**Kick-off: litter-picking research robot**

Our field-robotics group needs its own test vehicle: a small wheeled base with an arm that finds litter on the campus and picks it up. We build five a year for our own experiments, so students must be able to open it, rewire it and repair it.

**Work**
- Pick up and carry items of up to 0.5 kg, from a 28 mm bottle neck to a 66 mm drinks can, lying up to 200 mm ahead of the robot's front edge.
- Travel at 1 m/s on paving and mown grass, with ramps of 8%. Wheels take shocks of 3 g from kerb joints.
- Run for one hour on a charge. Batteries must change without removing any equipment.
- Dry weather, air up to 30 °C; the wheels will meet wet ground.

**Fit**
- It carries our laptop (378 × 257 mm, 2.3 kg), open for use, and our depth camera (90 × 25 × 25 mm, two M3 threads 45 mm apart in its back), looking forward.
- Footprint with the arm folded: 800 × 550 mm at most, whichever way its wheels point, for the car boot.
- Mass with laptop: 26 kg at most, a lift for two people.
- Supply: 24 V, to suit our chargers.

**Safety**
- An emergency stop within easy reach cuts wheels and arm and brings the robot to rest on level ground within 1 m from its top speed. Letting the stop go must not restart anything.
- The stop takes a 150 N blow. The laptop's platform takes a hand leaning with 200 N.

**Cost**
Aim for €5,000 a robot in bought parts and workshop material, without laptop and camera. Processes and suppliers are open.

## Design

**Picking from the ground with a short arm**

The arm decides the layout. Half a kilogram on a long lever gets expensive quickly, so I want the shoulder low and far forward. My links are 128 mm with a 24 mm offset at the elbow, then 124 mm, then 129 mm to the middle of the gripping pads. With the elbow at the end of its range that gives 377 mm from the shoulder.

Standing on the deck's front edge, the shoulder would be about 338 mm up. To grip at 40 mm it has √(377² − 298²) = 231 mm left, and the camera takes 62 mm of that. The remaining 169 mm misses the 200 mm asked. So I bolt the base servo to an upright front wall, with its first axis pointing forward 80 mm above ground. With the upper arm 10° below level, the pads grip at 40 mm about 280 mm ahead of the apron, the robot's front edge.

At full reach the payload, centred at the pads, asks 0.5 × 9.81 × 0.377 = 1.85 N m of the shoulder, and I estimate 1.2 N m more for the arm itself. One type of bus servo serves all five axes: 4.1 N m at stall, of which I count 1.6 N m as lasting. It can lift the load at full reach but not hold it there. Base, shoulder and elbow therefore need larger servos, at the price of cost, nose weight and a second set of brackets. The shoulder's must last at 3.05 N m plus what their own weight adds, and the arm's supply has to be worked out again. Carrying with the forearm folded back shortens the load's lever.

The links are a stock 20 mm aluminium profile between folded 2 mm forks and brackets. The fifth servo turns a double crank of 18 mm radius, and two 35 mm links slide the jaws on 5 mm steel rods. They open from 19 to 74 mm, which covers neck and can. At 10 N a jaw, half a kilogram needs a friction of only 4.9 / 20 = 0.25. The crank's lever never exceeds about 20 mm, so two jaws ask 0.4 N m before friction.

**Wheels that carry their own motors**

At the 26 kg allowed, with 8% of slope and a rolling resistance of 0.15 on grass, each wheel needs 26 × 9.81 × 0.23 × 0.1 / 2 = 2.9 N m. Geared motors inside the body would have to share its 214 mm of width, and would take the room where the power board should lie. A direct-drive motor in each 200 mm wheel leaves that room free and has no gearbox to wear.

I buy a wound 27-tooth stator, rated 5 N m, and build the hub round it: 30 magnets in a turned steel ring, a 0.5 mm air gap, and turned 6061 shell and cover. At 190 rpm without load the robot reaches 2 m/s. A lip seal, an O-ring and the outer bearing's own seals keep wet ground out, once the open 6201 on the parts list becomes a 6201-2RS, and the motor's cable leaves through the hollow axle.

The axle can only be held from inboard. I estimate two thirds of 23 kg on the drive wheels, so a 3 g shock puts 230 N on each. At the clamp's face, 69 mm in from the tyre's middle, that is 15.9 N m, or about 56 MPa in the C45 axle where its flat and bore leave least. A cap squeezes the flat into a reamed block. Between the two blocks the moment is 19 N m; a 76 mm strip of the 3 mm floor would see 170 MPa, so a folded channel under the floor takes it at 48 MPa.

**A low tray with its casters outside**

Two casters follow behind. They stand 107 mm high and the floor is 60 mm up, so they can't go underneath without raising everything. Folded steel outriggers carry them beside the tray, 348 mm apart, which also gives a broad base.

The tray is one piece of 3 mm 5052, 389 × 220 × 66 mm. Its width follows from the 206 mm arm converter, which must lie flat between the bends. At five a year and this budget, laser cutting and folding need no tools of their own; moulded or cast bodies would. The frame therefore uses two gauges, 2 and 3 mm, with clinch nuts where a spanner can't reach. Odd shapes such as palms, fingers and board holder are printed in PETG. The magnet combs are ASA, for the motor's heat.

Two 12 V 9 Ah lead batteries in series hold 216 Wh. A lithium pack would save several kilograms, but the mass limit doesn't ask for that, and it would cost more. At a one-hour drain I count on 130 Wh, against about 100 W for driving on grass, arm and computer. Each battery slides to the middle and out through a rear hatch, with its leads still on.

**Stopping without a mechanical brake**

The stop button breaks a latch that only the start button can set again. The latch drops the main relay, and an enable line that wakes wheel controller and arm converter, so both are cut twice. Two more relays fall back and join each motor's phases through 1.5 ohm resistors. At 2 m/s the motor gives 22 V over 4.3 ohm: 5.1 A, or 5.6 N m a wheel. That braking fades with speed, and the distance comes to 23 × 2 / 56 = 0.82 m, plus the relays' delay. This also works with a blown main fuse. Under power the controller brakes with 6 N m at most, since I expect the casters to lift at about 8.

The button looks up from a bracket behind the deck's right corner, clear of the laptop. Every servo has its own 3 A fuse, and the base servo its own lead; the other four branch from a trunk along the arm's right side, with loops at the joints. The plugs on the boards differ in kind, so they can't be swapped, except for the two brake leads, which do the same job.

**Building and opening it**

Blocks, outriggers, casters and axle beam go on the tray first, then front posts, apron and front wall. The wheels, built aside, are clamped in next; power board and converter follow. The rear panel stands in the corner of the left post, and the upper frame, with its electronics already fitted, is lowered on. Then come right post, deck supports, stop button and arm. The deck closes the frame with four M6 screws; with the laptop lifted off, the same four open it again. Batteries and laptop follow. Rewiring goes by plugs at the boards and servos, but by soldering at the arm's two splices; two of the power board's screws lie under the front shelf, so its removal is to be worked out.

**What the brief gets**

- Payload 0.5 kg: missed as a held load at full reach, where the shoulder needs about 3 N m against 1.6 lasting; elbow and base are over too in their worst poses. Short lifts stay under stall.
- Neck to can: met, 19 to 74 mm. Ground reach: about 280 mm with the arm upright, but nearer than about 230 mm it has to roll over to get down, so 200 mm is to be tested.
- 1 m/s, grass and ramps: the torque is there, 5 N m against 2.9. The small casters on grass are to be tested.
- 3 g: axle and beam hold a vertical shock by calculation, at 56 and 48 MPa against yields of over 300 and about 190; the casters' outriggers are still to be worked out, and side loads are to be tested.
- One hour: to be tested, since 130 Wh against 100 W leaves only 30 W for larger servos and for brakes held open. Battery change: met, through the hatch: 76 mm for 65 mm of battery, with 6.5 mm over its boots.
- Air at 30 °C: to be tested. I estimate 91 °C in the winding at rated torque in air of 25 °C; a thermistor lowers the current from 100 °C.
- Wet ground: the hub's seals are to be tested.
- Laptop and camera: met. The laptop overhangs the 280 mm wide deck but sits on hook-and-loop tape, the camera on two M3 screws 45 mm apart; its view past the folded arm is to be tested.
- Footprint: met, about 710 × 473 mm with both casters swung outward.
- Mass: met on paper at 23 kg, which leaves 3 kg for larger servos and brakes; to be weighed. Supply: met, 24 V; whether your chargers suit lead batteries is to be asked.
- Stop within easy reach: missed for someone standing, who has to stoop to a button 199 mm above ground. The operator also needs a radio stop in the hand that breaks the same latch, even when its signal fails; its delay adds to the distance and may cost top speed. Stop within 1 m: 0.82 m plus delay, but 26 × 2 / 56 = 0.93 m at 26 kg, and the spinning wheels add to that. So the controller must cap the speed below 2 m/s; to be worked out and tested. No restart on release: met by the latch.
- 150 N on the stop: to be tested. In the bracket's fold, 42 mm of lever over 97 × 3 mm gives 43 MPa, but the load then narrows to two screws in the post's 2 mm leg.
- 200 N on the deck: to be tested. The sheet sees 35 MPa in the middle, but one rear bracket of 2 mm sheet taking it all would see 200 × 13 mm on a 22 × 2 mm section, 177 MPa, close to yield. So the brackets are of 3 mm sheet, which brings that to 82 MPa. The front supports and their feet are of 3 mm too: 15.5 mm of lever gives 94 MPa there, and 2 mm sheet would see over 190. A hand on a front corner puts more than 200 N on one foot; its fold and nut holes are to be worked out for that.
- Cost: not costed; the parts list must be priced before release. Lead batteries, folded sheet and prints serve it; larger servos, brakes and radio stop add to it.

Weak spots: there is no parking brake, so a stopped robot creeps down an 8% ramp. Each drive wheel needs a spring-applied brake that opens only under power, of over 26 × 9.81 × 0.08 × 0.1 / 2 = 1.0 N m to hold and under 8 − 5.6 = 2.4 N m to keep the casters down. Larger servos and a load held out in front lower that upper limit, so it must be worked out again with them before the brakes are chosen. The arm sinks when power is cut, perhaps onto a hand, so its larger servos need such brakes too. The whole arm hangs on the base servo's output bearing, with over 3 N m at full reach. Its maker's limit must be checked; if that is lower, the shoulder needs a bearing of its own on the front wall.

To the buyer: the model that follows has no wheel brakes, no radio stop and no larger, braked servos yet. All of these hold up its release.

design.py (build123d, millimetres) builds the pieces and their assembly, and ends with product, the parts list, where each made piece names the folder of its shop programs. Its other words: bodies: what moves as one, the first standing still; joins: how the copies of a body hold; joints: a tree, each at 0 in the pose drawn; stops: copies that meet at the end of a range; loops: pins that close a linkage; rolls: how it runs on the floor; cables: drawn only; order: each copy with the way it comes from, and how far; show: about six seconds of the product at work; along: threaded on before the wire is fixed; carries: the load of its use; yearly: how many are made in a year; spec: the ratings, loads, sizes and flows of such a product; drives: what moves each axis; tools: tool points with their payload. Part 1 of 4:

FILE: design.py
"""Litter-picking research robot: two hub motors, two casters, a four-axis servo arm with a parallel gripper, a depth camera and a laptop.

x runs to the rear, y to the robot's right, z up; the origin lies on the ground under the drive axle.
"""
import math
from functools import cache

from build123d import *


LEFT, RIGHT = SIDES = (-1, 1)
UP, DOWN, FORE, AFT = (0, 0, 1), (0, 0, -1), (-1, 0, 0), (1, 0, 0)
THIN, THICK = 2, 3  # the two sheet gauges; each bends with an inner radius of its thickness
LEAD_IN, PLUG_GRIP = 0.5, 0.02  # a plug or bush is so much larger on each side than its hole
CLEAR = {2: 2.2, 2.5: 2.7, 3: 3.4, 4: 4.8, 5: 5.5, 6: 7, 10: 10.5}  # M4 and M6 are coarse: they line up across bends
PITCH = {2: 0.4, 2.5: 0.45, 3: 0.5, 4: 0.7, 5: 0.8, 6: 1, 10: 1.5}
CLINCH = {4: (5.4, 7.9, 2), 5: (6.4, 8.7, 2), 6: (8.7, 11, 4)}  # shank, body, height
STANDOFF_D = 4.2
BOARD_HOLE_D = 3.2
INSERT_LONG, INSERT_HOLE = 4, 5.5
THREAD_M4, THREAD_M5 = 9, 11  # depths of blind threads

# ---- Frame
TRAY_FRONT, TRAY_REAR, TRAY_HALF, TRAY_Z, TRAY_TOP = -86, 303, 110, 60, 126
FLOOR = TRAY_Z + THICK
TIE_SLOTS, TIE_SLOT_Z, SPARE_HOLE = (113, 236), 113, (166, 109)
WALL_DEEP, WALL_HIGH, WALL_T, WALL_Z, WALL_R = 20, 50, 3, 86, 2
WALL_FRONT = TRAY_FRONT - THIN - WALL_DEEP
APRON_FRONT, APRON_Z = -238, 46
RAIL_FRONT, RAIL_REAR, RAIL_TOP, RAIL_HIGH, RAIL_WIDE = -66, 298, 197, 19, 38
RAIL_SCREW_Y, SHELF_HALF, RAIL_HOLES = 79, 86, (54, 153, 203, 248)
SHELF_Z = RAIL_TOP - 2 * THIN
POST_LEG, POST_Z, POST_TOP, POST_SCREW_X, POST_SCREW_Z, POST_SCREW_PITCH, POST_SCREW_Y = 25, 112, 250, 292, 120, 23, 98
PANEL_Z, PANEL_TOP, PANEL_LIP, PANEL_LIP_HALF = TRAY_TOP, 212, 20, 70
SWITCH_Y, SWITCH_Z, FUSE_Y, FUSE_Z = 56, 184, 25, 195
LUG_X, LUG_WIDE, LUG_HIGH, LUG_PLAY = 286, 7, 3, 0.25  # a lug on each side of the panel enters a notch in the rail
HATCH_HALF, HATCH_TOP, HATCH_R, TRIM_T, TRIM_LEG = 38, 179, 4, 1.5, 4  # a battery is pushed to the middle and drawn out to the rear with its boots on, 6.5 under the trim
STOP_X, STOP_Y, STOP_Z, STOP_SEAT, STOP_SCREW_Z = 353, 165, 176, 38, (SWITCH_Z, 225)  # the stop button looks up behind deck and laptop, with 90 free for a palm
SUPPORT_X, SUPPORT_Y, SUPPORT_WIDE, FOOT_WIDE, SUPPORT_SCREW_Z = 13, 93, 22, 28, (208, 235)
BRACKET_X, BRACKET_Z, BRACKET_SCREW_Z = 294, 204, (217, 243)
BAR_FRONT, BAR_WIDE, BAR_TOP, BAR_HIGH = -88, 20, 202, 28
BAR_HOLES = ((-76, 41), (-81, 20), (-76, 8), (-80, 2), (-76, -19), (-76, -50), (-76, -76))
CORNER_FRONT, CORNER_LONG, CORNER_STEP, CORNER_WIDE, CORNER_Z, CORNER_CHAMFER = -84, 50, 16, 16, 177, 1.5
CORNER_GROOVE = (4, 2)
DECK_FRONT, DECK_REAR, DECK_HALF, DECK_TOP, DECK_R, DECK_SCREW_OFF = -51, 321, 140, 260, 30, 10
DECK_Z = DECK_TOP - THICK
DECK_PORTS, DECK_HOLES = (-75, -18, 0, 75), ((36, 123), (44, 101), (37, 62), (-23, -112))
OUTRIGGER_X, OUTRIGGER_WIDE, OUTRIGGER_LONG, OUTRIGGER_TOP, OUTRIGGER_ROOT, OUTRIGGER_HEEL, OUTRIGGER_LIP = 267, 76, 105, 110, 46, 20, 18
OUTRIGGER_NOTCH = 13
OUTRIGGER_PLAY = 0.5
STUB_LONG, STUB_DEEP, STUB_HIGH, STUB_Z, STUB_CHAMFER = OUTRIGGER_WIDE - 2 * THICK - OUTRIGGER_PLAY, 15, 30, 88, 1  # the caster's wheel swings past 5 below
STUB_X, STUB_SCREW_Z = OUTRIGGER_X + OUTRIGGER_PLAY / 2, 7
CASTER_X, CASTER_Y, CASTER_R, CASTER_WIDE, CASTER_TRAIL = 276, 174, 37.5, 24, 25

# ---- Drive wheel: z runs outward along the axle from the middle of the tyre, x points up
TYRE_R, TYRE_WIDE, WHEEL_Y, TREAD_BLOCKS, TREAD_DEEP = 100, 60, 169, 44, 2.5
TREAD_CROWN = [(TYRE_R, 0), (99.7, 7), (98.9, 14), (97.2, 20.5), (94, 26), (88, 28.5)]  # a row of blocks stands on each but the last
RIM_R, RIM_HALF, FLANGE_R, FLANGE_Z = 58, 25, 61, 28
FACE_R, FACE_Z, BOSS_FOOT_R, BOSS_R, BOSS_Z, EYE_R = 45, 36, 23, 20, 40, 11.5
BORE_R, RING_Z, RING_IN_R, ROOM_R, ROOM_Z = 50, (-17, 23), 47, 47.5, 28
RING_PRESS, STATOR_PRESS = 0.04, 0.035
OUTER_BEARING, OUTER_BEARING_Z = (12, 32, 10), 28.5  # 6201
INNER_BEARING, INNER_BEARING_Z = (17, 35, 10), -35  # 6003
SEAL, SEAL_Z = (17, 30, 6), -41.5  # DIN 3760
BEARING_PRESS = 0.02
BEARING_HOLD, BEARING_SLIP = 0.005, 0.012  # k5 under the shell's bearing, g6 under the cover's, so that the cover pulls off
SHIM = (12, 18, 0.5)  # DIN 988, picked at assembly for 0.1 of end play
COVER_Z, COVER_BOSS_R, COVER_BOSS_Z, COVER_EYE_R, COVER_SCREW_R, COVER_SCREWS_N = -30, 23, -43, 11, 54, 6
SPIGOT_Z, SPIGOT_IN_R, SPIGOT_PLAY, GROOVE_Z, GROOVE_WIDE, GROOVE_R = RING_Z[0] - 0.3, 45, 0.03, -23.5, 2.65, 48.4
POLES, MAGNET_T, TEETH, STATOR_R, STATOR_IN_R, STACK_HALF, COIL_HALF = 30, 3, 27, 43.5, 26, 15, 19
YOKE_R, TIP_R, TOOTH_WIDE, SLOT_MOUTH, SLOT_LINER = 30, 41.5, 4.2, 2, 0.3  # slots of 47 mm2 take 22 turns of 0.75 wire on each tooth
THERMISTOR, THERMISTOR_ANGLE, THERMISTOR_PADS = (2.4, 5, 1.6), 5 * 360 / TEETH, (27.3, 41)  # it is bonded on a coil's end; radius and angle of its pads on the Hall board
MAGNET_Z, MAGNET_ARC = (-16, 22), 10  # they reach past the coils to the Hall sensors
COMB_R, COMB_T, COMB_TOOTH, COMB_LONG = (RING_IN_R - MAGNET_T + 0.3, RING_IN_R - 0.1), MAGNET_Z[0] - RING_Z[0], 1.3, 8
STATOR_PIN, STATOR_PIN_ANGLE, STATOR_PIN_Z, STATOR_PIN_OUT = (3, 8), 160, 12, 1.5  # it enters the stator's keyway, and so times the teeth to the Hall board
CARRIER_CUP_R, CARRIER_WEB_Z, CARRIER_LIP_R, CARRIER_LIP, CARRIER_PORT_R, CARRIER_PORT_D = 22, 1, 28.5, 3, 17, 8.5
AXLE_END, AXLE_STOP, AXLE_D, AXLE_FLAT, AXLE_COLLAR_D, AXLE_SEAT_D, AXLE_NECK_D = -99, -69, 16, 13.5, 22, 20, 16
AXLE_SEAT_END, AXLE_TIP, AXLE_BORE_D, AXLE_BORE_END, AXLE_SLOT, AXLE_SLOT_WIDE = 19, 39, 8.5, -8, (-19.5, -5.5), 7
AXLE_CENTRE_D, GUIDE_THREAD = 7, 10  # M6 in the tip takes the guide rod along which the shell is pressed over the stator
KEY_WIDE, KEY_LONG, KEY_Z, KEY_FLOOR, KEYWAY_TO = 6, 12, 8, 6.5, 12.8  # DIN 6885
KEY_SEAT_WIDE = KEY_WIDE - 0.02  # P9
CLIP_GROOVE_D, CLIP_GROOVE_WIDE = 19, 1.3  # DIN 471 for 20
MOTOR_CABLE_D = 5
HALL_IN_R, HALL_R, HALL_ARC, HALL_PLUG_R, BOARD_T = 22, 43, 100, 25, 1.6  # the plug lies flat, its mouth toward the axle, 2 under the shell
HALL_SPACER, HALL_STUD, HALL_SCREW_ANGLE, HALL_EAR_R = 5, 6, 33, 4  # two spacers on the carrier hold the sensors within 4 electrical degrees
CLAMP_LONG, CLAMP_WIDE, CLAMP_Y, CLAMP_GAP, CAP_T, CLAMP_BOLT_X, CLAMP_BOLT_Y = 56, 30, 85, 0.5, 12, 19, 8
DOWEL_D, DOWEL_LONG, DOWEL_SEAT, DOWEL_HOLE = 4, 10, 8, 10  # two under each axle block keep the axles in line
BEAM_WIDE, BEAM_HIGH, BEAM_Z = 76, 16, TRAY_Z - THICK
FLAT_Z = TYRE_R + AXLE_FLAT - AXLE_D / 2
CLAMP_HIGH = FLAT_Z - CLAMP_GAP - FLOOR

# ---- Arm: a link's z runs along it from its joint, y along the joint
SERVO_HEAD, SERVO_TAIL, SERVO_WIDE, SERVO_HALF = 11.25, -35.25, 28.5, 17
SERVO_FACE_HOLES = [(x, y) for x in (8, -32) for y in (-11, 11)]
SERVO_MIDDLE, CASE_SEAT, CASE_SEAT_D, CASE_SCREW_LONG = 9, 15.5, 4.9, 12  # the corner screws pass the covers and go into the middle case; a ring fills the seat of each that holds a plate
SERVO_PAD_X, SERVO_PAD = -22, 6  # the square recess in the back cover
SERVO_SIDE_HOLES = [(x, z) for x in (-4, -28) for z in (-6, 6)]
SERVO_PORT_X, SERVO_PORT_Z, SERVO_PLUG = -16, -12, (9.5, 3.8, 4)  # two JST EH sockets, one in each flank at the idler's end
TRUNK_D, DROP_D, CLIP_Z, SPLICE, SPLICE_Z = 4, 2.5, 7, (20, 12, 6), (80, 56)  # the harness runs along the arm's far side
HORN_D, HORN_Z, HORN_T, HORN_BOSS_D, HORN_SCREW_R = 20.5, 19, 3.5, 8, 8
FORK_LONG, FORK_WIDE, SIDE_BRACKET_LONG, ELBOW_BRACKET_LONG, CHEEK_HOLE_Z = 28, 24, 40, 20, 16
CHANNEL_PLAY = 0.3  # forks and brackets are so much wider than their servo and bear on its horn's side; the idler floats out on its pin to meet the fork
BAR_SIDE, BAR_SCREW_OFF, BAR_BORE_D, BAR_THREAD = 20, 6, 11, 7.5
ARM_Z, UPPER_LONG, ELBOW_OFFSET, FOREARM_LONG = 80, 128, 24, 124
UPPER_BAR_LONG = UPPER_LONG - FORK_LONG - ELBOW_BRACKET_LONG
FOREARM_BAR_LONG = FOREARM_LONG - FORK_LONG - SIDE_BRACKET_LONG
SHOULDER_ANGLE, ELBOW_ANGLE, WRIST_ANGLE = 3, 46, -49
BASE_RANGE, SHOULDER_RANGE, ELBOW_RANGE, WRIST_RANGE = (-160, 160), (-100, 90), (-55, 80), (-100, 115)

# ---- Gripper, in the hand's frame
HAND_SERVO_Z = FORK_LONG + THICK + SERVO_HALF
CRANK_Z, CRANK_T, CRANK_R, LINK_LONG, LINK_T, LINK_WIDE = HAND_SERVO_Z + HORN_Z, 4, 18, 35, 3, 9
CRANK_ANGLE, CRANK_RANGE = 4, (-20, 75)
BUSH_D, BUSH_LONG, BUSH_FLANGE_D, BUSH_FLANGE_T, BUSH_PLAY = 4.5, 3.4, 7, 0.8, 0.08
PIVOT_Z = CRANK_Z + CRANK_T
ROD_D, ROD_LONG, ROD_X, ROD_Z, ROD_PLAY, ROD_PRESS = 5, 60, 11, 62, 0.2, 0.03
PALM_WALL, PALM_HALF, PALM_Z, PALM_FLOOR, PALM_TOP = 4, 17, 38.5, (51, 56), 66.5
PALM_END, PALM_GRIP = (57, 64), 3.4  # the outer wall; what the screws clamp of the inner one
SLIDER_LONG, SLIDER_Z, FINGER_Z, FINGER_SCREW_X, FINGER_HALF = 12, 57, 78.5, 22.5, 27
SLIDER_GUIDE = 25  # with this length on the rods the jaws open with a quarter of the torque that shut them, and still do at a friction of 0.4
FINGER_BASE_T, FINGER_LONG, FINGER_REACH, PAD_T, PAD_WIDE, PAD_LONG, FINGER_TIP_R = 4, 63.5, 12, 3, 22, 26, 4

# ---- Equipment
BATTERY, BATTERY_X, BATTERY_Y, MAT_T, TAB_X, TAB_Y = (151, 65, 94), 207.5, 70.5, 2, 52, 22
BATTERY_TOP = FLOOR + MAT_T + BATTERY[2]
STRAP_WIDE, STRAP_T = 20, 1.5
BATTERY_OUT, LEAD_D, LEAD_CLIP_OFF, LEAD_CLIP_T = 200, 5.5, 11, 2  # the sleeved leads follow a battery so far out of the hatch
CONVERTER, CONVERTER_X = (42, 206, 62), 100
CONTROLLER, CONTROLLER_X, CONTROLLER_Y = (150, 97, 31), 184, -20
POWER_BOARD_SIZE, POWER_BOARD_X, POWER_STANDOFF = (100, 126), 12, 12
POWER_HOLES = [(x, y) for x in (-45, 45) for y in (-35, 35)]
POWER_PLUGS = {"battery": (34, 23), "logic": (34, 9), "arm": (34, -9), "wheels": (34, -23), "stop": (-24, 32), "state": (-38, 14), "left brake": (34, -51), "right brake": (34, 51)}
BUS_BOARD_SIZE, BUS_BOARD_X, BUS_BOARD_Y, BUS_BOARD_Z = (80, 60), -58, -31, 176
BUS_HOLES = [(x, y) for x in (-35, 35) for y in (-25, -8)]
BUS_PLUGS = {"supply": (22, -20), "switch": (8, -20), "trunk": (16, 2), "base": (-8, -22), "data": (-20, -22)}
BUS_LAMP = (-36, -16.5)
HOLDER_X, HOLDER_Y, HOLDER_WIDE, HOLDER_HIGH, HOLDER_T, HOLDER_RIM = -76, -28, 104, 110, 3, 10
ARM_SWITCH_Y, ARM_SWITCH_Z, ADAPTER, ADAPTER_Y, ADAPTER_Z = -5, 136, (14.6, 48, 18), -56, 133
COMPUTER_X, COMPUTER_Y, COMPUTER_STANDOFF = -2, -27.5, 20
COMPUTER_HOLES = [(x, y) for x in (-24.5, 24.5) for y in (-19, 39)]  # 58 x 49
CASE_SIZE, CASE_X, CASE_Y, MODULE = (22, 52, 17), -54, 44, (18, 36, 15)
MODULE_LEAD_Z, CASE_WAY_WIDE, CASE_SCREW_AT = 11, 4, (6.5, 22)  # the case goes over the module's leads by a slot in each end
RESISTOR_X, RESISTOR_LONG = -33, 48
CAMERA_SIZE, CAMERA_Y, CAMERA_Z, CAMERA_SCREW_PITCH = (25, 90, 25), -33, 189, 45
LAPTOP_DEEP, LAPTOP_WIDE, LAPTOP_HIGH, LAPTOP_FOOT, LAPTOP_SEAM, LAPTOP_R, LAPTOP_BEVEL = 257, 378, 26, 4, 15, 12, 20
LID_T, LID_LONG, LID_ANGLE, LID_OPEN, HINGE_X, HINGE_Y = 8, 249, 109, 135, -121, 150
LAPTOP_LEADS = (-30, 28)  # the sockets of camera and computer, on the far side
LAPTOP_LAN_X, LAPTOP_SOCKETS, LAPTOP_BUMPERS = -82, (-64, -45, -27), ((38, 22), (38, -126))
SCREEN, SCREEN_X = (194, 345), 132
KEYS_X, KEYS_DEEP, KEYS_WIDE, KEY_PITCH = -21, 108, 338, 18.6
TOUCH_X, TOUCH_Y, TOUCH_DEEP, TOUCH_WIDE, BUTTON_X, BUTTON_DEEP, INLAY = 72, -53, 58, 101, 112, 17, 2.5
BOTTLE_LONG, BOTTLE_R, BOTTLE_WALL, BOTTLE_TILT = 302, 40, 0.6, 50.5
LABEL_Z, LABEL_HIGH = -179, 70


# ======================================================================== places
def seat(point, out):
    """The place of a screw whose head bears at point and looks along out."""
    return Plane(point, z_dir=out).location


def behind(screws, grip):
    """The places of the nuts at the far side of what these screws grip."""
    return [screw * Pos(0, 0, -grip) * Rot(180, 0, 0) for screw in screws]


def both(by_side):
    return by_side[LEFT] + by_side[RIGHT]


def turned(x, y, z):
    """A left and a right copy of a symmetric piece whose +y looks outward."""
    return {side: Location((x, side * y, z), (0, 0, 90 - side * 90)) for side in SIDES}


def shifted(x, y, z):
    return {side: Pos(x, side * y, z) for side in SIDES}


def polar(radius, angle):
    return radius * math.cos(math.radians(angle)), radius * math.sin(math.radians(angle))


def jaw(angle):
    """How far a slider stands from the hand's middle at this crank angle."""
    across, along = polar(CRANK_R, angle)
    return along + math.sqrt(LINK_LONG**2 - across**2)


TRAY = Pos(0, 0, TRAY_Z)
WALL = Pos(WALL_FRONT + WALL_DEEP / 2, 0, WALL_Z)
APRON = Pos(TRAY_FRONT, 0, APRON_Z)
RAIL = shifted(0, TRAY_HALF, RAIL_TOP)
REAR_POST = shifted(TRAY_REAR + THIN, TRAY_HALF + THIN, POST_Z)
FRONT_POST = turned(SUPPORT_X, TRAY_HALF - THICK, RAIL_TOP - THIN)
PANEL = Pos(TRAY_REAR, 0, PANEL_Z)
HATCH_TRIM = Pos(TRAY_REAR, 0, HATCH_TOP)
STOP_FRONT = TRAY_REAR + THIN
STOP_BRACKET = Pos(STOP_FRONT, 0, STOP_Z - THICK)
FRONT_SHELF, REAR_SHELF = Pos(0, 0, SHELF_Z), Pos(CONTROLLER_X, 0, SHELF_Z)
DECK_FOOT = turned(SUPPORT_X, SUPPORT_Y - THICK, RAIL_TOP)
DECK_SUPPORT = turned(SUPPORT_X, SUPPORT_Y - THICK, DECK_Z)
DECK_BRACKET = turned(BRACKET_X, TRAY_HALF + THIN + THICK, DECK_Z)
DECK = Pos(0, 0, DECK_Z)
CAMERA_BAR = Pos(BAR_FRONT, 0, BAR_TOP)
CORNER_Y = TRAY_HALF - THIN - CORNER_WIDE / 2
CORNER = shifted(CORNER_FRONT, CORNER_Y, CORNER_Z)
OUTRIGGER = shifted(OUTRIGGER_X, TRAY_HALF, OUTRIGGER_TOP)
STUB = turned(STUB_X, TRAY_HALF + STUB_DEEP / 2, STUB_Z)
CASTER = shifted(CASTER_X, CASTER_Y, 0)
CASTER_WHEEL = {side: CASTER[side] * Location((CASTER_TRAIL, 0, CASTER_R), (90, 0, 0)) for side in SIDES}
CLAMP, CAP = turned(0, CLAMP_Y, FLOOR), turned(0, CLAMP_Y, FLAT_Z)
WHEEL = {side: Plane((0, side * WHEEL_Y, TYRE_R), x_dir=UP, z_dir=(0, side, 0)).location for side in SIDES}
MAGNETS = {side: [WHEEL[side] * Rot(0, 0, 360 * k / POLES) for k in range(POLES)] for side in SIDES}
COMBS = {side: [WHEEL[side] * Pos(0, 0, RING_Z[0]), WHEEL[side] * Location((0, 0, RING_Z[1]), (180, 0, 0))] for side in SIDES}
STATOR_PIN_MOUTH = Rot(0, 0, STATOR_PIN_ANGLE) * seat((STATOR_IN_R, 0, STATOR_PIN_Z), AFT)
STATOR_PIN_DEEP = STATOR_PIN[1] - STATOR_PIN_OUT
HALL_HOLES = [polar(HALL_IN_R, e * HALL_SCREW_ANGLE) for e in SIDES]
HALL_SPACERS = {side: [WHEEL[side] * Pos(*hole, STACK_HALF) for hole in HALL_HOLES] for side in SIDES}
HALL_BOARD = {side: WHEEL[side] * Pos(0, 0, STACK_HALF + HALL_SPACER) for side in SIDES}
THERMISTORS = {side: WHEEL[side] * Rot(0, 0, THERMISTOR_ANGLE) * Pos((YOKE_R + TIP_R) / 2, 0, COIL_HALF) for side in SIDES}
HALL_PLUG = {side: HALL_BOARD[side] * Location((HALL_PLUG_R, 0, BOARD_T), (0, 0, 90)) for side in SIDES}

ACROSS = Plane((0, 0, 0), x_dir=UP, z_dir=(0, 1, 0)).location  # lays a servo's axis along a link's y, its head along z
BASE_PLATE = Plane((WALL_FRONT, 0, ARM_Z), x_dir=(0, -1, 0), z_dir=FORE).location
BASE_SERVO = BASE_PLATE * Pos(0, 0, THIN + SERVO_HALF)
SHOULDER = Location((WALL_FRONT - THIN - SERVO_HALF - HORN_Z - SIDE_BRACKET_LONG, 0, ARM_Z), (0, -90, 0))
UPPER_ARM = SHOULDER * Rot(0, SHOULDER_ANGLE, 0)
ELBOW = UPPER_ARM * Location((ELBOW_OFFSET, 0, UPPER_LONG), (0, 90, 0))
FOREARM = ELBOW * Rot(0, ELBOW_ANGLE, 0)
WRIST = FOREARM * Pos(0, 0, FOREARM_LONG)
HAND = WRIST * Rot(0, WRIST_ANGLE, 0)
HAND_SERVO = HAND * Pos(0, 0, HAND_SERVO_Z)
FORKS = [UPPER_ARM, FOREARM, HAND]
SERVOS = [BASE_SERVO, SHOULDER * ACROSS, ELBOW * ACROSS, WRIST * ACROSS, HAND_SERVO]
HORNS = [BASE_SERVO, *(fork * ACROSS for fork in FORKS), HAND_SERVO * Rot(0, 0, CRANK_ANGLE)]
IDLERS = [horn * Pos(0, 0, -CHANNEL_PLAY) for horn in HORNS[1:4]]
SERVO_PORTS = {side: Plane((SERVO_PORT_X, side * SERVO_WIDE / 2, SERVO_PORT_Z), x_dir=AFT, z_dir=(0, side, 0)).location for side in SIDES}
CABLE_CLIPS = [BASE_SERVO * Plane((SERVO_TAIL, 0, -12.5), x_dir=(0, 1, 0), z_dir=FORE).location, SERVOS[1] * Pos(-22, -4, SERVO_HALF)]
DROP_CLIP = UPPER_ARM * Plane((-4, BAR_SIDE / 2, 50), x_dir=UP, z_dir=(0, 1, 0)).location  # holds the shoulder servo's lead close to the fork
SPLICES = [fork * Plane((0, BAR_SIDE / 2, z), x_dir=UP, z_dir=(0, 1, 0)).location for fork, z in zip(FORKS, SPLICE_Z)]
SERVO_PLUGS = [servo * SERVO_PORTS[side] for servo, side in zip(SERVOS, (1, -1, -1, -1, 1))]  # one each: no servo passes current on to the next; the wrist's is in the flank toward which the hand folds less
SIDE_BRACKETS = [joint * Pos(0, 0, -SIDE_BRACKET_LONG) for joint in (SHOULDER, WRIST)]
ELBOW_BRACKET = UPPER_ARM * Pos(0, 0, UPPER_LONG - ELBOW_BRACKET_LONG)
HAND_PLATE = HAND * Pos(0, 0, FORK_LONG)
CRANK = HAND * Location((0, 0, CRANK_Z), (0, 0, CRANK_ANGLE))
HALF = {side: HAND * Rot(0, 0, 90 - side * 90) for side in SIDES}
JAW, (PIN_X, PIN_Y) = jaw(CRANK_ANGLE), polar(CRANK_R, CRANK_ANGLE)
CRANK_PIN = {side: HALF[side] * Pos(PIN_X, PIN_Y, PIVOT_Z) for side in SIDES}
SLIDER_PIN = {side: HALF[side] * Pos(0, JAW, PIVOT_Z) for side in SIDES}
LINK = {side: CRANK_PIN[side] * Location((0, 0, (BUSH_LONG - LINK_T) / 2), (0, 0, math.degrees(math.atan2(JAW - PIN_Y, -PIN_X)))) for side in SIDES}
SLIDER = {side: HALF[side] * Pos(0, JAW, ROD_Z) for side in SIDES}
FINGER = {side: HALF[side] * Pos(0, JAW, FINGER_Z) for side in SIDES}
PAD = {side: FINGER[side] * Location((0, -FINGER_REACH, FINGER_LONG - PAD_LONG / 2), (90, 0, 0)) for side in SIDES}
PALM = {side: HAND * Pos(0, side * SERVO_WIDE / 2, 0) for side in SIDES}
RODS = {side: [PALM[side] * seat((x, 0, ROD_Z), (0, side, 0)) for x in (-ROD_X, ROD_X)] for side in SIDES}
PIVOTS = [*CRANK_PIN.values(), *SLIDER_PIN.values()]
BOTTLE = HAND * Location((10, 0, 149.5), (0, BOTTLE_TILT, 0))

BATTERIES = shifted(BATTERY_X, BATTERY_Y, FLOOR + MAT_T)
BOOTS = [BATTERIES[side] * Pos(TAB_X, y, BATTERY[2]) for side in SIDES for y in (-TAB_Y, TAB_Y)]
STRAPS = shifted(BATTERY_X, BATTERY_Y, TRAY_Z)
ARM_CONVERTER = Pos(CONVERTER_X, 0, FLOOR)
WHEEL_CONTROLLER = Pos(CONTROLLER_X, CONTROLLER_Y, SHELF_Z + THIN)
POWER_BOARD = Pos(POWER_BOARD_X, 0, TRAY_Z + POWER_STANDOFF)
BUS_BOARD = Plane((BUS_BOARD_X, BUS_BOARD_Y, BUS_BOARD_Z), x_dir=(0, 1, 0), z_dir=AFT).location
POWER_PLUG = {name: POWER_BOARD * Pos(*point, BOARD_T) for name, point in POWER_PLUGS.items()}
BUS_PLUG = {name: BUS_BOARD * Pos(*point, BOARD_T) for name, point in BUS_PLUGS.items()}
HOLDER = Pos(HOLDER_X, HOLDER_Y, FLOOR)
ARM_SWITCH = seat((HOLDER_X + HOLDER_T, ARM_SWITCH_Y, ARM_SWITCH_Z), FORE)
BUS_ADAPTER = Pos(HOLDER_X + HOLDER_RIM, ADAPTER_Y, ADAPTER_Z)
COMPUTER = Pos(COMPUTER_X, COMPUTER_Y, SHELF_Z + COMPUTER_STANDOFF)
CASE = Pos(CASE_X, CASE_Y, SHELF_Z + THIN)
RESISTOR = Pos(RESISTOR_X, CASE_Y, SHELF_Z + THIN)
CAMERA = Pos(BAR_FRONT, CAMERA_Y, CAMERA_Z)
FUSE, CHARGE_SOCKET, CHARGE_FUSE = (seat((TRAY_REAR, y, FUSE_Z), AFT) for y in (-FUSE_Y, 0, FUSE_Y))
MAIN_SWITCH, START_BUTTON = (seat((TRAY_REAR, side * SWITCH_Y, SWITCH_Z), AFT) for side in SIDES)
STOP_BUTTON = Pos(STOP_X, STOP_Y, STOP_Z)
LAPTOP = Location((166, -25.5, DECK_TOP), (0, 0, -6))
HINGE_Z = LAPTOP_HIGH + LID_T / 2 + 0.3
LID = LAPTOP * Location((HINGE_X, 0, HINGE_Z), (0, -LID_ANGLE, 0))

# ---- Screws of the frame
POST_ROW = {s: [seat((POST_SCREW_X, s * (TRAY_HALF + THIN), POST_SCREW_Z + k * POST_SCREW_PITCH), (0, s, 0)) for k in range(4)] for s in SIDES}
POST_BACK = {s: [seat((TRAY_REAR + THIN, s * POST_SCREW_Y, z), AFT) for z in ((POST_SCREW_Z, SWITCH_Z) if s == LEFT else (POST_SCREW_Z,))] for s in SIDES}
STOP_SCREWS = [seat((STOP_FRONT + THICK, POST_SCREW_Y, z), AFT) for z in STOP_SCREW_Z]  # the lower one also holds the panel
FRONT_POST_SCREWS = {s: [seat((SUPPORT_X + x, s * TRAY_HALF, POST_SCREW_Z - 1), (0, s, 0)) for x in (-7, 7)] for s in SIDES}
FOOT_SCREWS = {s: [seat((SUPPORT_X + x, s * RAIL_SCREW_Y, RAIL_TOP + THICK), UP) for x in (-7, 7)] for s in SIDES}
SUPPORT_SCREWS = {s: [seat((SUPPORT_X, s * SUPPORT_Y, z), (0, s, 0)) for z in SUPPORT_SCREW_Z] for s in SIDES}
BRACKET_SCREWS = {s: [seat((BRACKET_X, s * (TRAY_HALF + THIN + THICK), z), (0, s, 0)) for z in BRACKET_SCREW_Z] for s in SIDES}
FRONT_SHELF_SCREWS = {s: [seat((x, s * RAIL_SCREW_Y, RAIL_TOP), UP) for x in (-40, -12)] for s in SIDES}
REAR_SHELF_SCREWS = {s: [seat((CONTROLLER_X + x, s * RAIL_SCREW_Y, RAIL_TOP), UP) for x in (-65, 65)] for s in SIDES}
BAR_SCREWS = {s: [seat((CORNER_FRONT + 8, s * TRAY_HALF, z), (0, s, 0)) for z in (183, 194)] for s in SIDES}
CORNER_SIDE_SCREWS = {s: [seat((x, s * TRAY_HALF, 185), (0, s, 0)) for x in (-60, -47)] for s in SIDES}
CORNER_TOP_SCREWS = {s: [seat((x, s * CORNER_Y, RAIL_TOP), UP) for x in (-53.5, -40.5)] for s in SIDES}
FRONT_DECK_SCREWS = {s: [seat((SUPPORT_X - DECK_SCREW_OFF, s * (SUPPORT_Y + 11), DECK_TOP), UP)] for s in SIDES}
REAR_DECK_SCREWS = {s: [seat((BRACKET_X, s * (TRAY_HALF - 10), DECK_TOP), UP)] for s in SIDES}
WALL_SCREWS = [seat((TRAY_FRONT - THIN - WALL_T, y, WALL_Z), FORE) for y in (-92, -60, 60, 92)]
STUB_SCREWS = {s: [seat((STUB_X + x, s * (TRAY_HALF + STUB_DEEP), STUB_Z + e * STUB_SCREW_Z), (0, s, 0)) for x in (-13, 13) for e in SIDES] for s in SIDES}
OUTRIGGER_SCREWS = {s: [seat((OUTRIGGER_X + e * OUTRIGGER_WIDE / 2, s * (TRAY_HALF + STUB_DEEP / 2), STUB_Z + z), (e, 0, 0)) for e in SIDES for z in (-STUB_SCREW_Z, STUB_SCREW_Z)] for s in SIDES}
STUB_THREADS = {e: [seat((e * STUB_LONG / 2, 0, z), (e, 0, 0)) for z in (-STUB_SCREW_Z, STUB_SCREW_Z)] for e in SIDES}
CLAMP_SCREWS = {s: [seat((0, s * CLAMP_Y + y, BEAM_Z), DOWN) for y in (-CLAMP_BOLT_Y, CLAMP_BOLT_Y)] for s in SIDES}
CLAMP_BOLTS = {s: [seat((x, s * CLAMP_Y + y, BEAM_Z), DOWN) for x in (-CLAMP_BOLT_X, CLAMP_BOLT_X) for y in (-CLAMP_BOLT_Y, CLAMP_BOLT_Y)] for s in SIDES}
DOWELS = {s: [seat((x, s * CLAMP_Y, TRAY_Z), DOWN) for x in (-CLAMP_BOLT_X, CLAMP_BOLT_X)] for s in SIDES}
CASTER_WASHER = shifted(CASTER_X, CASTER_Y, OUTRIGGER_TOP)
CASTER_BOLTS = {s: [CASTER_WASHER[s] * Pos(0, 0, 2)] for s in SIDES}
COVER_SCREWS = {s: [WHEEL[s] * seat((*polar(COVER_SCREW_R, 360 * k / COVER_SCREWS_N), COVER_Z), DOWN) for k in range(COVER_SCREWS_N)] for s in SIDES}
HALL_SCREWS = {s: [spacer * Pos(0, 0, HALL_SPACER + BOARD_T) for spacer in HALL_SPACERS[s]] for s in SIDES}

# ---- Screws of the equipment
CONVERTER_SCREWS = [seat((CONVERTER_X, y, TRAY_Z), DOWN) for y in (-80, 80)]
CONTROLLER_SCREWS = [WHEEL_CONTROLLER * seat((x, y, -THIN), DOWN) for x in (-55, 55) for y in (-35, 35)]
LEAD_CLIPS = [Pos(CONTROLLER_SCREWS[k].position) * Rot(0, 180, 0) for k in (2, 1)]  # plus and minus, each under one of the controller's screws
LEAD_CLIP_SCREWS = [clip * Pos(0, 0, LEAD_CLIP_T) for clip in LEAD_CLIPS]
CONTROLLER_LID_SCREWS = [WHEEL_CONTROLLER * seat((x, -CONTROLLER[1] / 2, CONTROLLER[2] / 2), (0, -1, 0)) for x in (-70, -27)]
HOLDER_SCREWS = [seat((HOLDER_X + 10, HOLDER_Y + y, TRAY_Z), DOWN) for y in (-40, 40)]
POWER_STANDOFFS = [POWER_BOARD * Pos(x, y, -POWER_STANDOFF) for x, y in POWER_HOLES]
POWER_SCREWS = [POWER_BOARD * Pos(x, y, BOARD_T) for x, y in POWER_HOLES]
BUS_SCREWS = [BUS_BOARD * Pos(x, y, BOARD_T) for x, y in BUS_HOLES]
ADAPTER_SCREWS = [seat((HOLDER_X, ADAPTER_Y + y, ADAPTER_Z), FORE) for y in (-12, 12)]
COMPUTER_STANDOFFS = [COMPUTER * Pos(x, y, -COMPUTER_STANDOFF) for x, y in COMPUTER_HOLES]
COMPUTER_SCREWS = [COMPUTER * Pos(x, y, BOARD_T) for x, y in COMPUTER_HOLES]
CASE_SCREWS = [CASE * seat((e * CASE_SCREW_AT[0], e * CASE_SCREW_AT[1], -THIN), DOWN) for e in SIDES]
RESISTOR_SCREWS = [RESISTOR * seat((0, y, -THIN), DOWN) for y in (-17, 17)]
CAMERA_SCREWS = [CAMERA * seat((THIN, e * CAMERA_SCREW_PITCH / 2, 0), AFT) for e in SIDES]

# ---- Screws of the arm
SQUARE = [(x, y) for x in (-BAR_SCREW_OFF, BAR_SCREW_OFF) for y in (-BAR_SCREW_OFF, BAR_SCREW_OFF)]
CHEEK = HORN_Z + THIN
PLAY = {LEFT: CHANNEL_PLAY, RIGHT: 0}
BASE_PLATE_SCREWS = [BASE_PLATE * Pos(x, y, THIN) for x in (17, -41) for y in (-10, 10)]
BASE_SERVO_SCREWS = [BASE_PLATE * seat((x, y, 0), DOWN) for x, y in SERVO_FACE_HOLES]
BASE_HORN_SCREWS = [BASE_SERVO * Pos(*polar(HORN_SCREW_R, a), CHEEK) for a in range(0, 360, 90)]
CHEEK_SCREWS = [[horn * seat((*polar(HORN_SCREW_R, a), e * (CHEEK + PLAY[e])), (0, 0, e)) for e in SIDES for a in range(-90, 91, 45)] for horn in HORNS[1:4]]
FORK_SCREWS = [[fork * seat((x, y, FORK_LONG - THIN), DOWN) for x, y in SQUARE] for fork in FORKS]
TAIL_SCREWS = [[servo * seat((x, y, e * (SERVO_HALF + THIN + PLAY[e])), (0, 0, e)) for e in SIDES for x, y in SERVO_FACE_HOLES[2:]] for servo in SERVOS[1:4]]
BAR_END_SCREWS = [[bracket * Pos(x, y, THIN) for x, y in SQUARE] for bracket in (ELBOW_BRACKET, SIDE_BRACKETS[1])]
HAND_HEAD_SCREWS = [HAND_PLATE * seat((x, y, -THIN), DOWN) for x, y in SERVO_FACE_HOLES[:2]]
HAND_TAIL_SCREWS = [HAND_PLATE * seat((x, y, 0), DOWN) for x, y in SERVO_FACE_HOLES[2:]]
PALM_SCREWS = {s: [HAND_SERVO * seat((x, s * (SERVO_WIDE / 2 + PALM_GRIP), z), (0, s, 0)) for x, z in SERVO_SIDE_HOLES if (x, z) != SERVO_SIDE_HOLES[1]] for s in SIDES}
CRANK_SCREWS = [CRANK * Pos(*polar(HORN_SCREW_R, a), THIN) for a in range(45, 360, 90)]
PIVOT_SCREWS = [pivot * Pos(0, 0, BUSH_LONG + BUSH_FLANGE_T) for pivot in PIVOTS]
FINGER_SCREWS = {s: [FINGER[s] * Pos(x, 0, FINGER_BASE_T) for x in (-FINGER_SCREW_X, FINGER_SCREW_X)] for s in SIDES}
CORNER_SEATS = {(x, y, e): seat((x, y, e * CASE_SEAT), (0, 0, e)) for e in SIDES for x, y in SERVO_FACE_HOLES}
BACK_SEATS, TAIL_SEATS = [corner for corner in CORNER_SEATS if corner[2] < 0], [corner for corner in CORNER_SEATS if corner[0] < 0]
HELD_BY = [BACK_SEATS, TAIL_SEATS, TAIL_SEATS, TAIL_SEATS, BACK_SEATS]  # here each servo's own screws give way to spacer rings and through screws
SPACER_RINGS = [[servo * CORNER_SEATS[corner] for corner in held] for servo, held in zip(SERVOS, HELD_BY)]
SERVO_CASE_SCREWS = [[servo * place for corner, place in CORNER_SEATS.items() if corner not in held] for servo, held in zip(SERVOS, HELD_BY)]


def sunk(screws, grip):
    """The places of the inserts under what these screws grip."""
    return [screw * Pos(0, 0, -grip) for screw in screws]


# What is pressed into each piece before it goes in: host, fastener, places.
HANDED = {LEFT: "Left", RIGHT: "Right"}
NUMBER = {LEFT: 1, RIGHT: 2}
PRESSED = [
    ("Tray-1", "Clinch nut M4", behind([row[s][0] for row in (POST_ROW, POST_BACK) for s in SIDES], THIN + THICK)),
    ("Tray-1", "Clinch nut M5", behind(WALL_SCREWS, WALL_T + THIN + THICK) + behind(both(STUB_SCREWS), STUB_DEEP + THICK)),
    ("Tray-1", "Board standoff", POWER_STANDOFFS),
    ("Rear panel-1", "Clinch nut M4", behind([screw for s in SIDES for screw in POST_ROW[s][1:3] + POST_BACK[s][1:]], 2 * THIN) + behind(STOP_SCREWS[:1], THICK + 2 * THIN)),
    ("Right rear post-1", "Clinch nut M4", behind(STOP_SCREWS[1:], THICK + THIN)),
    ("Front shelf-1", "Clinch nut M4", behind(both(FRONT_SHELF_SCREWS), 2 * THIN)),
    ("Front shelf-1", "Computer standoff", COMPUTER_STANDOFFS),
    ("Rear shelf-1", "Clinch nut M4", behind(both(REAR_SHELF_SCREWS), 2 * THIN)),
    ("Board holder-1", "Insert M3", sunk(HOLDER_SCREWS, THICK) + sunk(BUS_SCREWS, BOARD_T)),
    ("Converter case-1", "Insert M3", sunk(CASE_SCREWS, THIN)),
    ("Crank-1", "Insert M2.5", list(CRANK_PIN.values())),
    *((f"{HANDED[s]} rail-1", "Clinch nut M4", behind(POST_ROW[s][3:], 2 * THIN)) for s in SIDES),
    *((f"{HANDED[s]} rear post-1", "Clinch nut M4", behind(BRACKET_SCREWS[s], THICK + THIN)) for s in SIDES),
    *((f"Front post-{NUMBER[s]}", "Clinch nut M4", behind(FRONT_POST_SCREWS[s], THICK + THIN) + behind(FOOT_SCREWS[s], THICK + 2 * THIN)) for s in SIDES),
    *((f"Deck foot-{NUMBER[s]}", "Clinch nut M4", behind(SUPPORT_SCREWS[s], 2 * THICK)) for s in SIDES),
    *((f"Deck support-{NUMBER[s]}", "Clinch nut M6", behind(FRONT_DECK_SCREWS[s], 2 * THICK)) for s in SIDES),
    *((f"Deck bracket-{NUMBER[s]}", "Clinch nut M6", behind(REAR_DECK_SCREWS[s], 2 * THICK)) for s in SIDES),
    *((f"Slider-{NUMBER[s]}", "Insert M2.5", [SLIDER_PIN[s]]) for s in SIDES),
    *((f"Slider-{NUMBER[s]}", "Insert M3", sunk(FINGER_SCREWS[s], FINGER_BASE_T)) for s in SIDES),
]

PLACES = {
    "Frame screw": sum(map(both, (POST_ROW, POST_BACK, FRONT_POST_SCREWS, SUPPORT_SCREWS, BRACKET_SCREWS, FRONT_SHELF_SCREWS, REAR_SHELF_SCREWS, BAR_SCREWS, CORNER_SIDE_SCREWS, CORNER_TOP_SCREWS)), CONVERTER_SCREWS + CONTROLLER_SCREWS[::3]),
    "Block screw": both(OUTRIGGER_SCREWS) + both(CLAMP_SCREWS),
    "Bracket screw": STOP_SCREWS + LEAD_CLIP_SCREWS + both(FOOT_SCREWS),
    "Outrigger bolt": both(STUB_SCREWS),
    "Wall screw": WALL_SCREWS,
    "Deck screw": both(FRONT_DECK_SCREWS) + both(REAR_DECK_SCREWS),
    "Clamp bolt": both(CLAMP_BOLTS),
    "Caster bolt": both(CASTER_BOLTS),
    "Cover screw": both(COVER_SCREWS),
    "Hall spacer": both(HALL_SPACERS),
    "Hall screw": both(HALL_SCREWS),
    "Controller screw": CONTROLLER_LID_SCREWS,
    "Equipment screw": HOLDER_SCREWS + POWER_SCREWS + BUS_SCREWS + CASE_SCREWS + RESISTOR_SCREWS + BASE_PLATE_SCREWS,
    "Camera screw": CAMERA_SCREWS,
    "Adapter screw": ADAPTER_SCREWS,
    "Finger screw": both(FINGER_SCREWS),
    "Horn screw": sum(CHEEK_SCREWS, BASE_HORN_SCREWS + CRANK_SCREWS),
    "Servo screw": COMPUTER_SCREWS + both(PALM_SCREWS),
    "Through screw": sum(TAIL_SCREWS, BASE_SERVO_SCREWS + HAND_TAIL_SCREWS),
    "Spacer ring": sum(SPACER_RINGS, []),
    "Link screw": FORK_SCREWS[0] + FORK_SCREWS[1] + sum(BAR_END_SCREWS, PIVOT_SCREWS),
    "Hand screw": HAND_HEAD_SCREWS,
    "Plate screw": FORK_SCREWS[2],
    "Case screw": sum(SERVO_CASE_SCREWS, []),
}
for _, fastener, places in PRESSED:
    PLACES[fastener] = PLACES.get(fastener, []) + places


# ======================================================================== features
def slab(xs, ys, zs, mode=Mode.ADD):
    """A box between two values on each axis."""
    with Locations(tuple(sum(span) / 2 for span in (xs, ys, zs))):
        Box(*(abs(b - a) for a, b in (xs, ys, zs)), mode=mode)


def pad(long, wide, corner, zs, at=(0, 0), mode=Mode.ADD):
    """A rectangle with round corners between two heights."""
    with BuildSketch(Plane.XY.offset(zs[0])) as outline:
        with Locations(at):
            RectangleRounded(long, wide, corner)
    extrude(outline.sketch, zs[1] - zs[0], mode=mode)


def rod(d, zs, at=Location(), mode=Mode.ADD):
    """A cylinder between two heights on the z of a place."""
    with Locations(at * Pos(0, 0, sum(zs) / 2)):
        Cylinder(d / 2, abs(zs[1] - zs[0]), mode=mode)


def prism(plane, points, span, mode=Mode.ADD):
    """An outline on a plane, drawn out between two offsets; a third number rounds that corner."""
    with BuildSketch(plane.offset(span[0])) as outline:
        Polygon(*(point[:2] for point in points), align=None)
        for x, y, *radius in points:
            if radius:
                fillet(outline.vertices().sort_by_distance((x, y, 0))[0], radius[0])
    extrude(outline.sketch, span[1] - span[0], dir=plane.z_dir, mode=mode)


def spun(points, arc=360, mode=Mode.ADD):
    """An outline of (radius, z) turned about z; a third number rounds that corner."""
    with BuildSketch(Plane.XZ) as outline:
        Polygon(*(point[:2] for point in points), align=None)
        for x, y, *radius in points:
            if radius:
                fillet(outline.vertices().sort_by_distance((x, y, 0))[0], radius[0])
    return revolve(outline.sketch, Axis.Z, arc, mode=mode)

def fold(corner, along, out, up, t, span, leg):
    """A flange at a right angle. corner lies where the outer faces would meet; the bend covers span on the axis along; leg is the flange's height, or its outline as (along, up)."""
    corner, along, out, up = map(Vector, (corner, along, out, up))
    with BuildSketch(Plane(corner + (up - out) * 2 * t + along * span[0], x_dir=out, z_dir=up.cross(out))) as bend:
        Circle(2 * t)
        Circle(t, mode=Mode.SUBTRACT)
        Rectangle(2 * t, 2 * t, align=Align.MIN, mode=Mode.INTERSECT)
    extrude(bend.sketch, span[1] - span[0], dir=along)
    outline = leg if isinstance(leg, list) else [(span[1], leg, 2), (span[0], leg, 2)]
    face = Plane(corner - out * t / 2, x_dir=along, z_dir=along.cross(up))
    prism(face, [(span[0], 2 * t), (span[1], 2 * t), *outline], (-t / 2, t / 2))


def pierce(screws, d, place, depth=10):
    """Through holes for these screws in the piece that stands at place."""
    with Locations(*(place.inverse() * screw * Pos(0, 0, (1 - depth) / 2) for screw in screws)):
        Cylinder(d / 2, depth + 1, mode=Mode.SUBTRACT)


def tap(mouths, d, deep, place=Location()):
    """Blind tapped holes: the thread so deep, the core hole 2.5 pitches further, then the drill's point."""
    core, bottom = (d - PITCH[d]) / 2, -deep - 2.5 * PITCH[d]
    hole = spun([(0, 0), (d / 2, 0), (d / 2, -deep), (core, -deep), (core, bottom), (0, bottom - 0.6 * core)], mode=Mode.PRIVATE)
    with Locations(*(place.inverse() * mouth for mouth in mouths)):
        add(hole, mode=Mode.SUBTRACT)


def lead_in(mouths, d, place=Location()):
    """Chamfers at the mouths of these bores."""
    with Locations(*(place.inverse() * mouth * Pos(0, 0, -LEAD_IN / 2) for mouth in mouths)):
        Cone(d / 2, d / 2 + LEAD_IN, LEAD_IN, mode=Mode.SUBTRACT)


def pressed_holes(host, place):
    """The holes for what is pressed into this copy."""
    for name, fastener, places in PRESSED:
        if name == host and fastener.startswith("Clinch"):
            pierce(places, CLINCH[int(fastener[-1])][0], place, 4)
        elif name == host and fastener.startswith("Insert"):
            pierce(places, float(fastener.partition("M")[2]) + 1, place, INSERT_HOLE)
        elif name == host:
            pierce(behind(places, 0), STANDOFF_D, place, 4)


def mirrored(left):
    with BuildPart() as part:
        add(mirror(left, Plane.XZ, mode=Mode.PRIVATE))
    return part.part


X, Y, Z = (1, 0, 0), (0, 1, 0), (0, 0, 1)


# ======================================================================== frame
def make_tray():
    high, bend = TRAY_TOP - TRAY_Z, 2 * THICK
    front, rear, half = TRAY_FRONT + bend, TRAY_REAR - bend, TRAY_HALF - bend
    with BuildPart() as part:
        slab((front, rear), (-half, half), (0, THICK))
        for side in SIDES:
            wall = [(rear - 1, 8), (TRAY_REAR - 2, 8), (TRAY_REAR - 2, high, 2), (TRAY_FRONT, high, 2), (TRAY_FRONT, 8), (front + 1, 8)]
            fold((0, side * TRAY_HALF, 0), X, (0, side, 0), UP, THICK, (front + 1, rear - 1), wall)
        end = [(half - 1, 8), (half + 2.5, 8), (half + 2.5, high, 2)]
        fold((TRAY_FRONT, 0, 0), Y, FORE, UP, THICK, (1 - half, half - 1), end + [(-y, *rest) for y, *rest in end[::-1]])
        for side in SIDES:
            fold((TRAY_REAR, 0, 0), (0, side, 0), AFT, UP, THICK, (HATCH_HALF, half - 1), [*end, (HATCH_HALF, high, 5)])
        with BuildSketch(Plane.XZ):
            with Locations((0, TYRE_R - TRAY_Z)):
                Circle(10)  # the axles pass here
            with Locations(*((x, TIE_SLOT_Z - TRAY_Z) for x in TIE_SLOTS)):
                SlotOverall(16, 4)
            with Locations((SPARE_HOLE[0], SPARE_HOLE[1] - TRAY_Z)):
                Circle(2)
        extrude(amount=TRAY_HALF, both=True, mode=Mode.SUBTRACT)
        with BuildSketch():  # strap slots and drains
            with Locations(*((BATTERY_X + e * (BATTERY[0] / 2 + 1.5), side * BATTERY_Y) for e in SIDES for side in SIDES)):
                SlotOverall(STRAP_WIDE + 5, 4, rotation=90)
            with Locations(*((x, side * 88) for x in (-50, 60) for side in SIDES)):
                Circle(4)
        extrude(amount=THICK, mode=Mode.SUBTRACT)
        pierce(HOLDER_SCREWS, CLEAR[3], TRAY)
        pierce(both(FRONT_POST_SCREWS) + CONVERTER_SCREWS, CLEAR[4], TRAY)
        pierce(both(CLAMP_SCREWS), CLEAR[5], TRAY)
        pierce(both(CLAMP_BOLTS), CLEAR[6], TRAY)
        pierce(both(DOWELS), DOWEL_D + 0.2, TRAY)
        pressed_holes("Tray-1", TRAY)
    return part.part


def make_front_wall():
    with BuildPart() as part:
        with BuildSketch(Plane.XZ):
            RectangleRounded(WALL_DEEP, WALL_HIGH, WALL_R)
            Rectangle(WALL_DEEP - 2 * WALL_T, WALL_HIGH - 2 * WALL_T, mode=Mode.SUBTRACT)
        extrude(amount=TRAY_HALF, both=True)
        pierce(WALL_SCREWS, CLEAR[5], WALL)
        pierce(sunk(WALL_SCREWS, WALL_T - WALL_DEEP), 10, WALL, WALL_T + 1)  # ways for the screws and the driver
        pierce(behind(BASE_SERVO_SCREWS, 0), 6, WALL, WALL_T + 1)  # room for the servo's screw heads
        pierce(BASE_PLATE_SCREWS, 3, WALL, THIN + WALL_T + 1)
    return part.part


def make_apron():
    front = APRON_FRONT - TRAY_FRONT
    with BuildPart() as part:
        prism(Plane.XY, [(front, -TRAY_HALF, 5), (-2 * THIN, -TRAY_HALF), (-2 * THIN, TRAY_HALF), (front, TRAY_HALF, 5)], (0, THIN))
        fold((0, 0, 0), Y, AFT, UP, THIN, (-TRAY_HALF, TRAY_HALF), WALL_Z + WALL_HIGH / 2 - APRON_Z)
        pierce(WALL_SCREWS, CLEAR[5], APRON)
    return part.part


def make_left_rail():
    with BuildPart() as part:
        prism(Plane.XY, [(RAIL_FRONT, 2 * THIN), (RAIL_REAR, 2 * THIN), (RAIL_REAR, RAIL_WIDE, 2), (RAIL_FRONT + 18, RAIL_WIDE, 2), (RAIL_FRONT, 20, 2)], (-THIN, 0))
        fold((0, 0, 0), X, (0, -1, 0), DOWN, THIN, (RAIL_FRONT, RAIL_REAR), RAIL_HIGH)
        for screws in (FOOT_SCREWS, FRONT_SHELF_SCREWS, REAR_SHELF_SCREWS, CORNER_SIDE_SCREWS, CORNER_TOP_SCREWS):
            pierce(screws[LEFT], CLEAR[4], RAIL[LEFT], 6)
        pierce([seat((x, -TRAY_HALF, RAIL_TOP - 11), (0, -1, 0)) for x in RAIL_HOLES], 3, RAIL[LEFT], 5)
        notch = LUG_WIDE / 2 + LUG_PLAY
        slab((LUG_X - notch, LUG_X + notch), (0, THIN), (-RAIL_HIGH, LUG_HIGH + LUG_PLAY - RAIL_HIGH), Mode.SUBTRACT)
        pressed_holes("Left rail-1", RAIL[LEFT])
    return part.part


def make_right_rail():
    return mirrored(make_left_rail())


def make_left_rear_post():
    high = POST_TOP - POST_Z
    with BuildPart() as part:
        prism(Plane.XZ, [(-POST_LEG, 0, 2), (-2 * THIN, 0), (-2 * THIN, high), (-POST_LEG, high, 2)], (-THIN, 0))
        fold((0, 0, 0), Z, AFT, Y, THIN, (0, high), POST_LEG)
        pierce(POST_ROW[LEFT] + POST_BACK[LEFT], CLEAR[4], REAR_POST[LEFT], 5)
        pressed_holes("Left rear post-1", REAR_POST[LEFT])
    return part.part


def make_right_rear_post():
    left = make_left_rear_post()
    with BuildPart() as part:
        add(mirrored(left))
        pressed_holes("Right rear post-1", REAR_POST[RIGHT])
    return part.part


def make_front_post():
    """Stands behind the wheel and carries the rail's front."""
    half, foot, lip = FOOT_WIDE / 2, POST_Z - 1 - (RAIL_TOP - THIN), (TRAY_TOP + 4 - RAIL_TOP, -10)
    with BuildPart() as part:
        prism(Plane.XZ, [(-half, foot, 2), (half, foot, 2), (half, -2 * THIN), (-half, -2 * THIN)], (0, THIN))
        fold((0, 0, 0), X, UP, (0, -1, 0), THIN, (-half, half), RAIL_WIDE - THICK)
        for e in SIDES:
            fold((e * (half + 2 * THIN), 0, 0), Z, (e, 0, 0), (0, -1, 0), THIN, lip, 14)
        pressed_holes("Front post-2", FRONT_POST[RIGHT])
    return part.part


def make_rear_panel():
    """Stands on the tray and carries the fuses, the charge socket, the main switch and the start button. The rails rest on its sides, whose lugs set them square."""
    half, high, hatch, ledge = TRAY_HALF - 2 * THIN, PANEL_TOP - PANEL_Z, HATCH_TOP - PANEL_Z, RAIL_TOP - RAIL_HIGH - PANEL_Z
    near, far, tip, leg = TRAY_REAR - LUG_X - LUG_WIDE / 2, TRAY_REAR - LUG_X + LUG_WIDE / 2, ledge + LUG_HIGH, POST_LEG - THIN
    with BuildPart() as part:
        right = [(HATCH_HALF, hatch, HATCH_R), (HATCH_HALF, 0, HATCH_R), (half, 0), (half, high - 2 * THIN, 2)]
        prism(Plane.YZ, right + [(-y, *rest) for y, *rest in right[::-1]], (-THIN, 0))
        fold((0, 0, high), Y, UP, FORE, THIN, (-PANEL_LIP_HALF, PANEL_LIP_HALF), PANEL_LIP)
        lug = [(ledge, near), (tip - 1, near), (tip, near + 1), (tip, far - 1), (tip - 1, far), (ledge, far)]
        for side in SIDES:
            fold((0, side * TRAY_HALF, 0), Z, (0, side, 0), FORE, THIN, (0, ledge), [*lug, (ledge, leg), (0, leg, 2)])
        pierce([FUSE, CHARGE_FUSE, CHARGE_SOCKET], 16.3, PANEL)
        pierce([MAIN_SWITCH, START_BUTTON], 22.3, PANEL)  # IEC 60947-5-1
        pressed_holes("Rear panel-1", PANEL)
    return part.part


def make_hatch_trim():
    """Keeps a battery's tabs off the hatch's edge."""
    half, inner = HATCH_HALF - HATCH_R, -THIN - TRIM_T
    with BuildPart() as part:
        prism(Plane.XZ, [(inner, -TRIM_T, TRIM_T), (TRIM_T, -TRIM_T, TRIM_T), (TRIM_T, TRIM_LEG), (inner, TRIM_LEG)], (-half, half))
        slab((-THIN, 0), (-half, half), (0, TRIM_LEG), Mode.SUBTRACT)
    return part.part


def make_stop_bracket():
    """Holds the stop button out behind the deck's right corner, where the laptop doesn't reach over it."""
    root, heel, r = TRAY_HALF + THIN - POST_LEG, TRAY_HALF + THIN, STOP_SEAT / 2
    top, bend, leg = STOP_SCREW_Z[1] + 8 + THICK - STOP_Z, 2 * THICK, STOP_X + r - STOP_FRONT
    with BuildPart() as part:
        prism(Plane.YZ, [(root, bend), (STOP_Y + r, bend), (STOP_Y + r, 18, 5), (heel, top, 5), (root, top, 3)], (0, THICK))
        fold((0, 0, 0), Y, DOWN, AFT, THICK, (root, STOP_Y + r), [(STOP_Y + r, leg, r - 1), (STOP_Y - r - 5, leg, r), (root, 18, 5)])
        pierce(STOP_SCREWS, CLEAR[4], STOP_BRACKET, THICK)
        pierce([STOP_BUTTON], 22.3, STOP_BRACKET)  # IEC 60947-5-1
    return part.part


def make_front_shelf():
    """Hangs under the rails, with a bay for the bus board."""
    inner = TRAY_HALF - RAIL_WIDE - 2
    with BuildPart() as part:
        prism(Plane.XY, [(-47, -SHELF_HALF, 3), (-5, -SHELF_HALF, 3), (-5, -inner, 2), (32, -inner, 5), (32, inner, 5), (-5, inner, 2), (-5, SHELF_HALF, 3),
                         (-66, SHELF_HALF, 3), (-66, 14, 3), (-35, 14, 3), (-35, -inner - 2, 2), (-47, -inner - 2, 3)], (0, THIN))
        pierce(CASE_SCREWS + RESISTOR_SCREWS, CLEAR[3], FRONT_SHELF)
        pressed_holes("Front shelf-1", FRONT_SHELF)
    return part.part


def make_rear_shelf():
    """Carries the wheel controller and takes up its heat."""
    with BuildPart() as part:
        pad(CONTROLLER[0], 2 * SHELF_HALF, 4, (0, THIN))
        pad(110, 26, 6, (0, THIN), (0, 52), Mode.SUBTRACT)
        pierce(CONTROLLER_SCREWS, CLEAR[4], REAR_SHELF)
        pressed_holes("Rear shelf-1", REAR_SHELF)
    return part.part
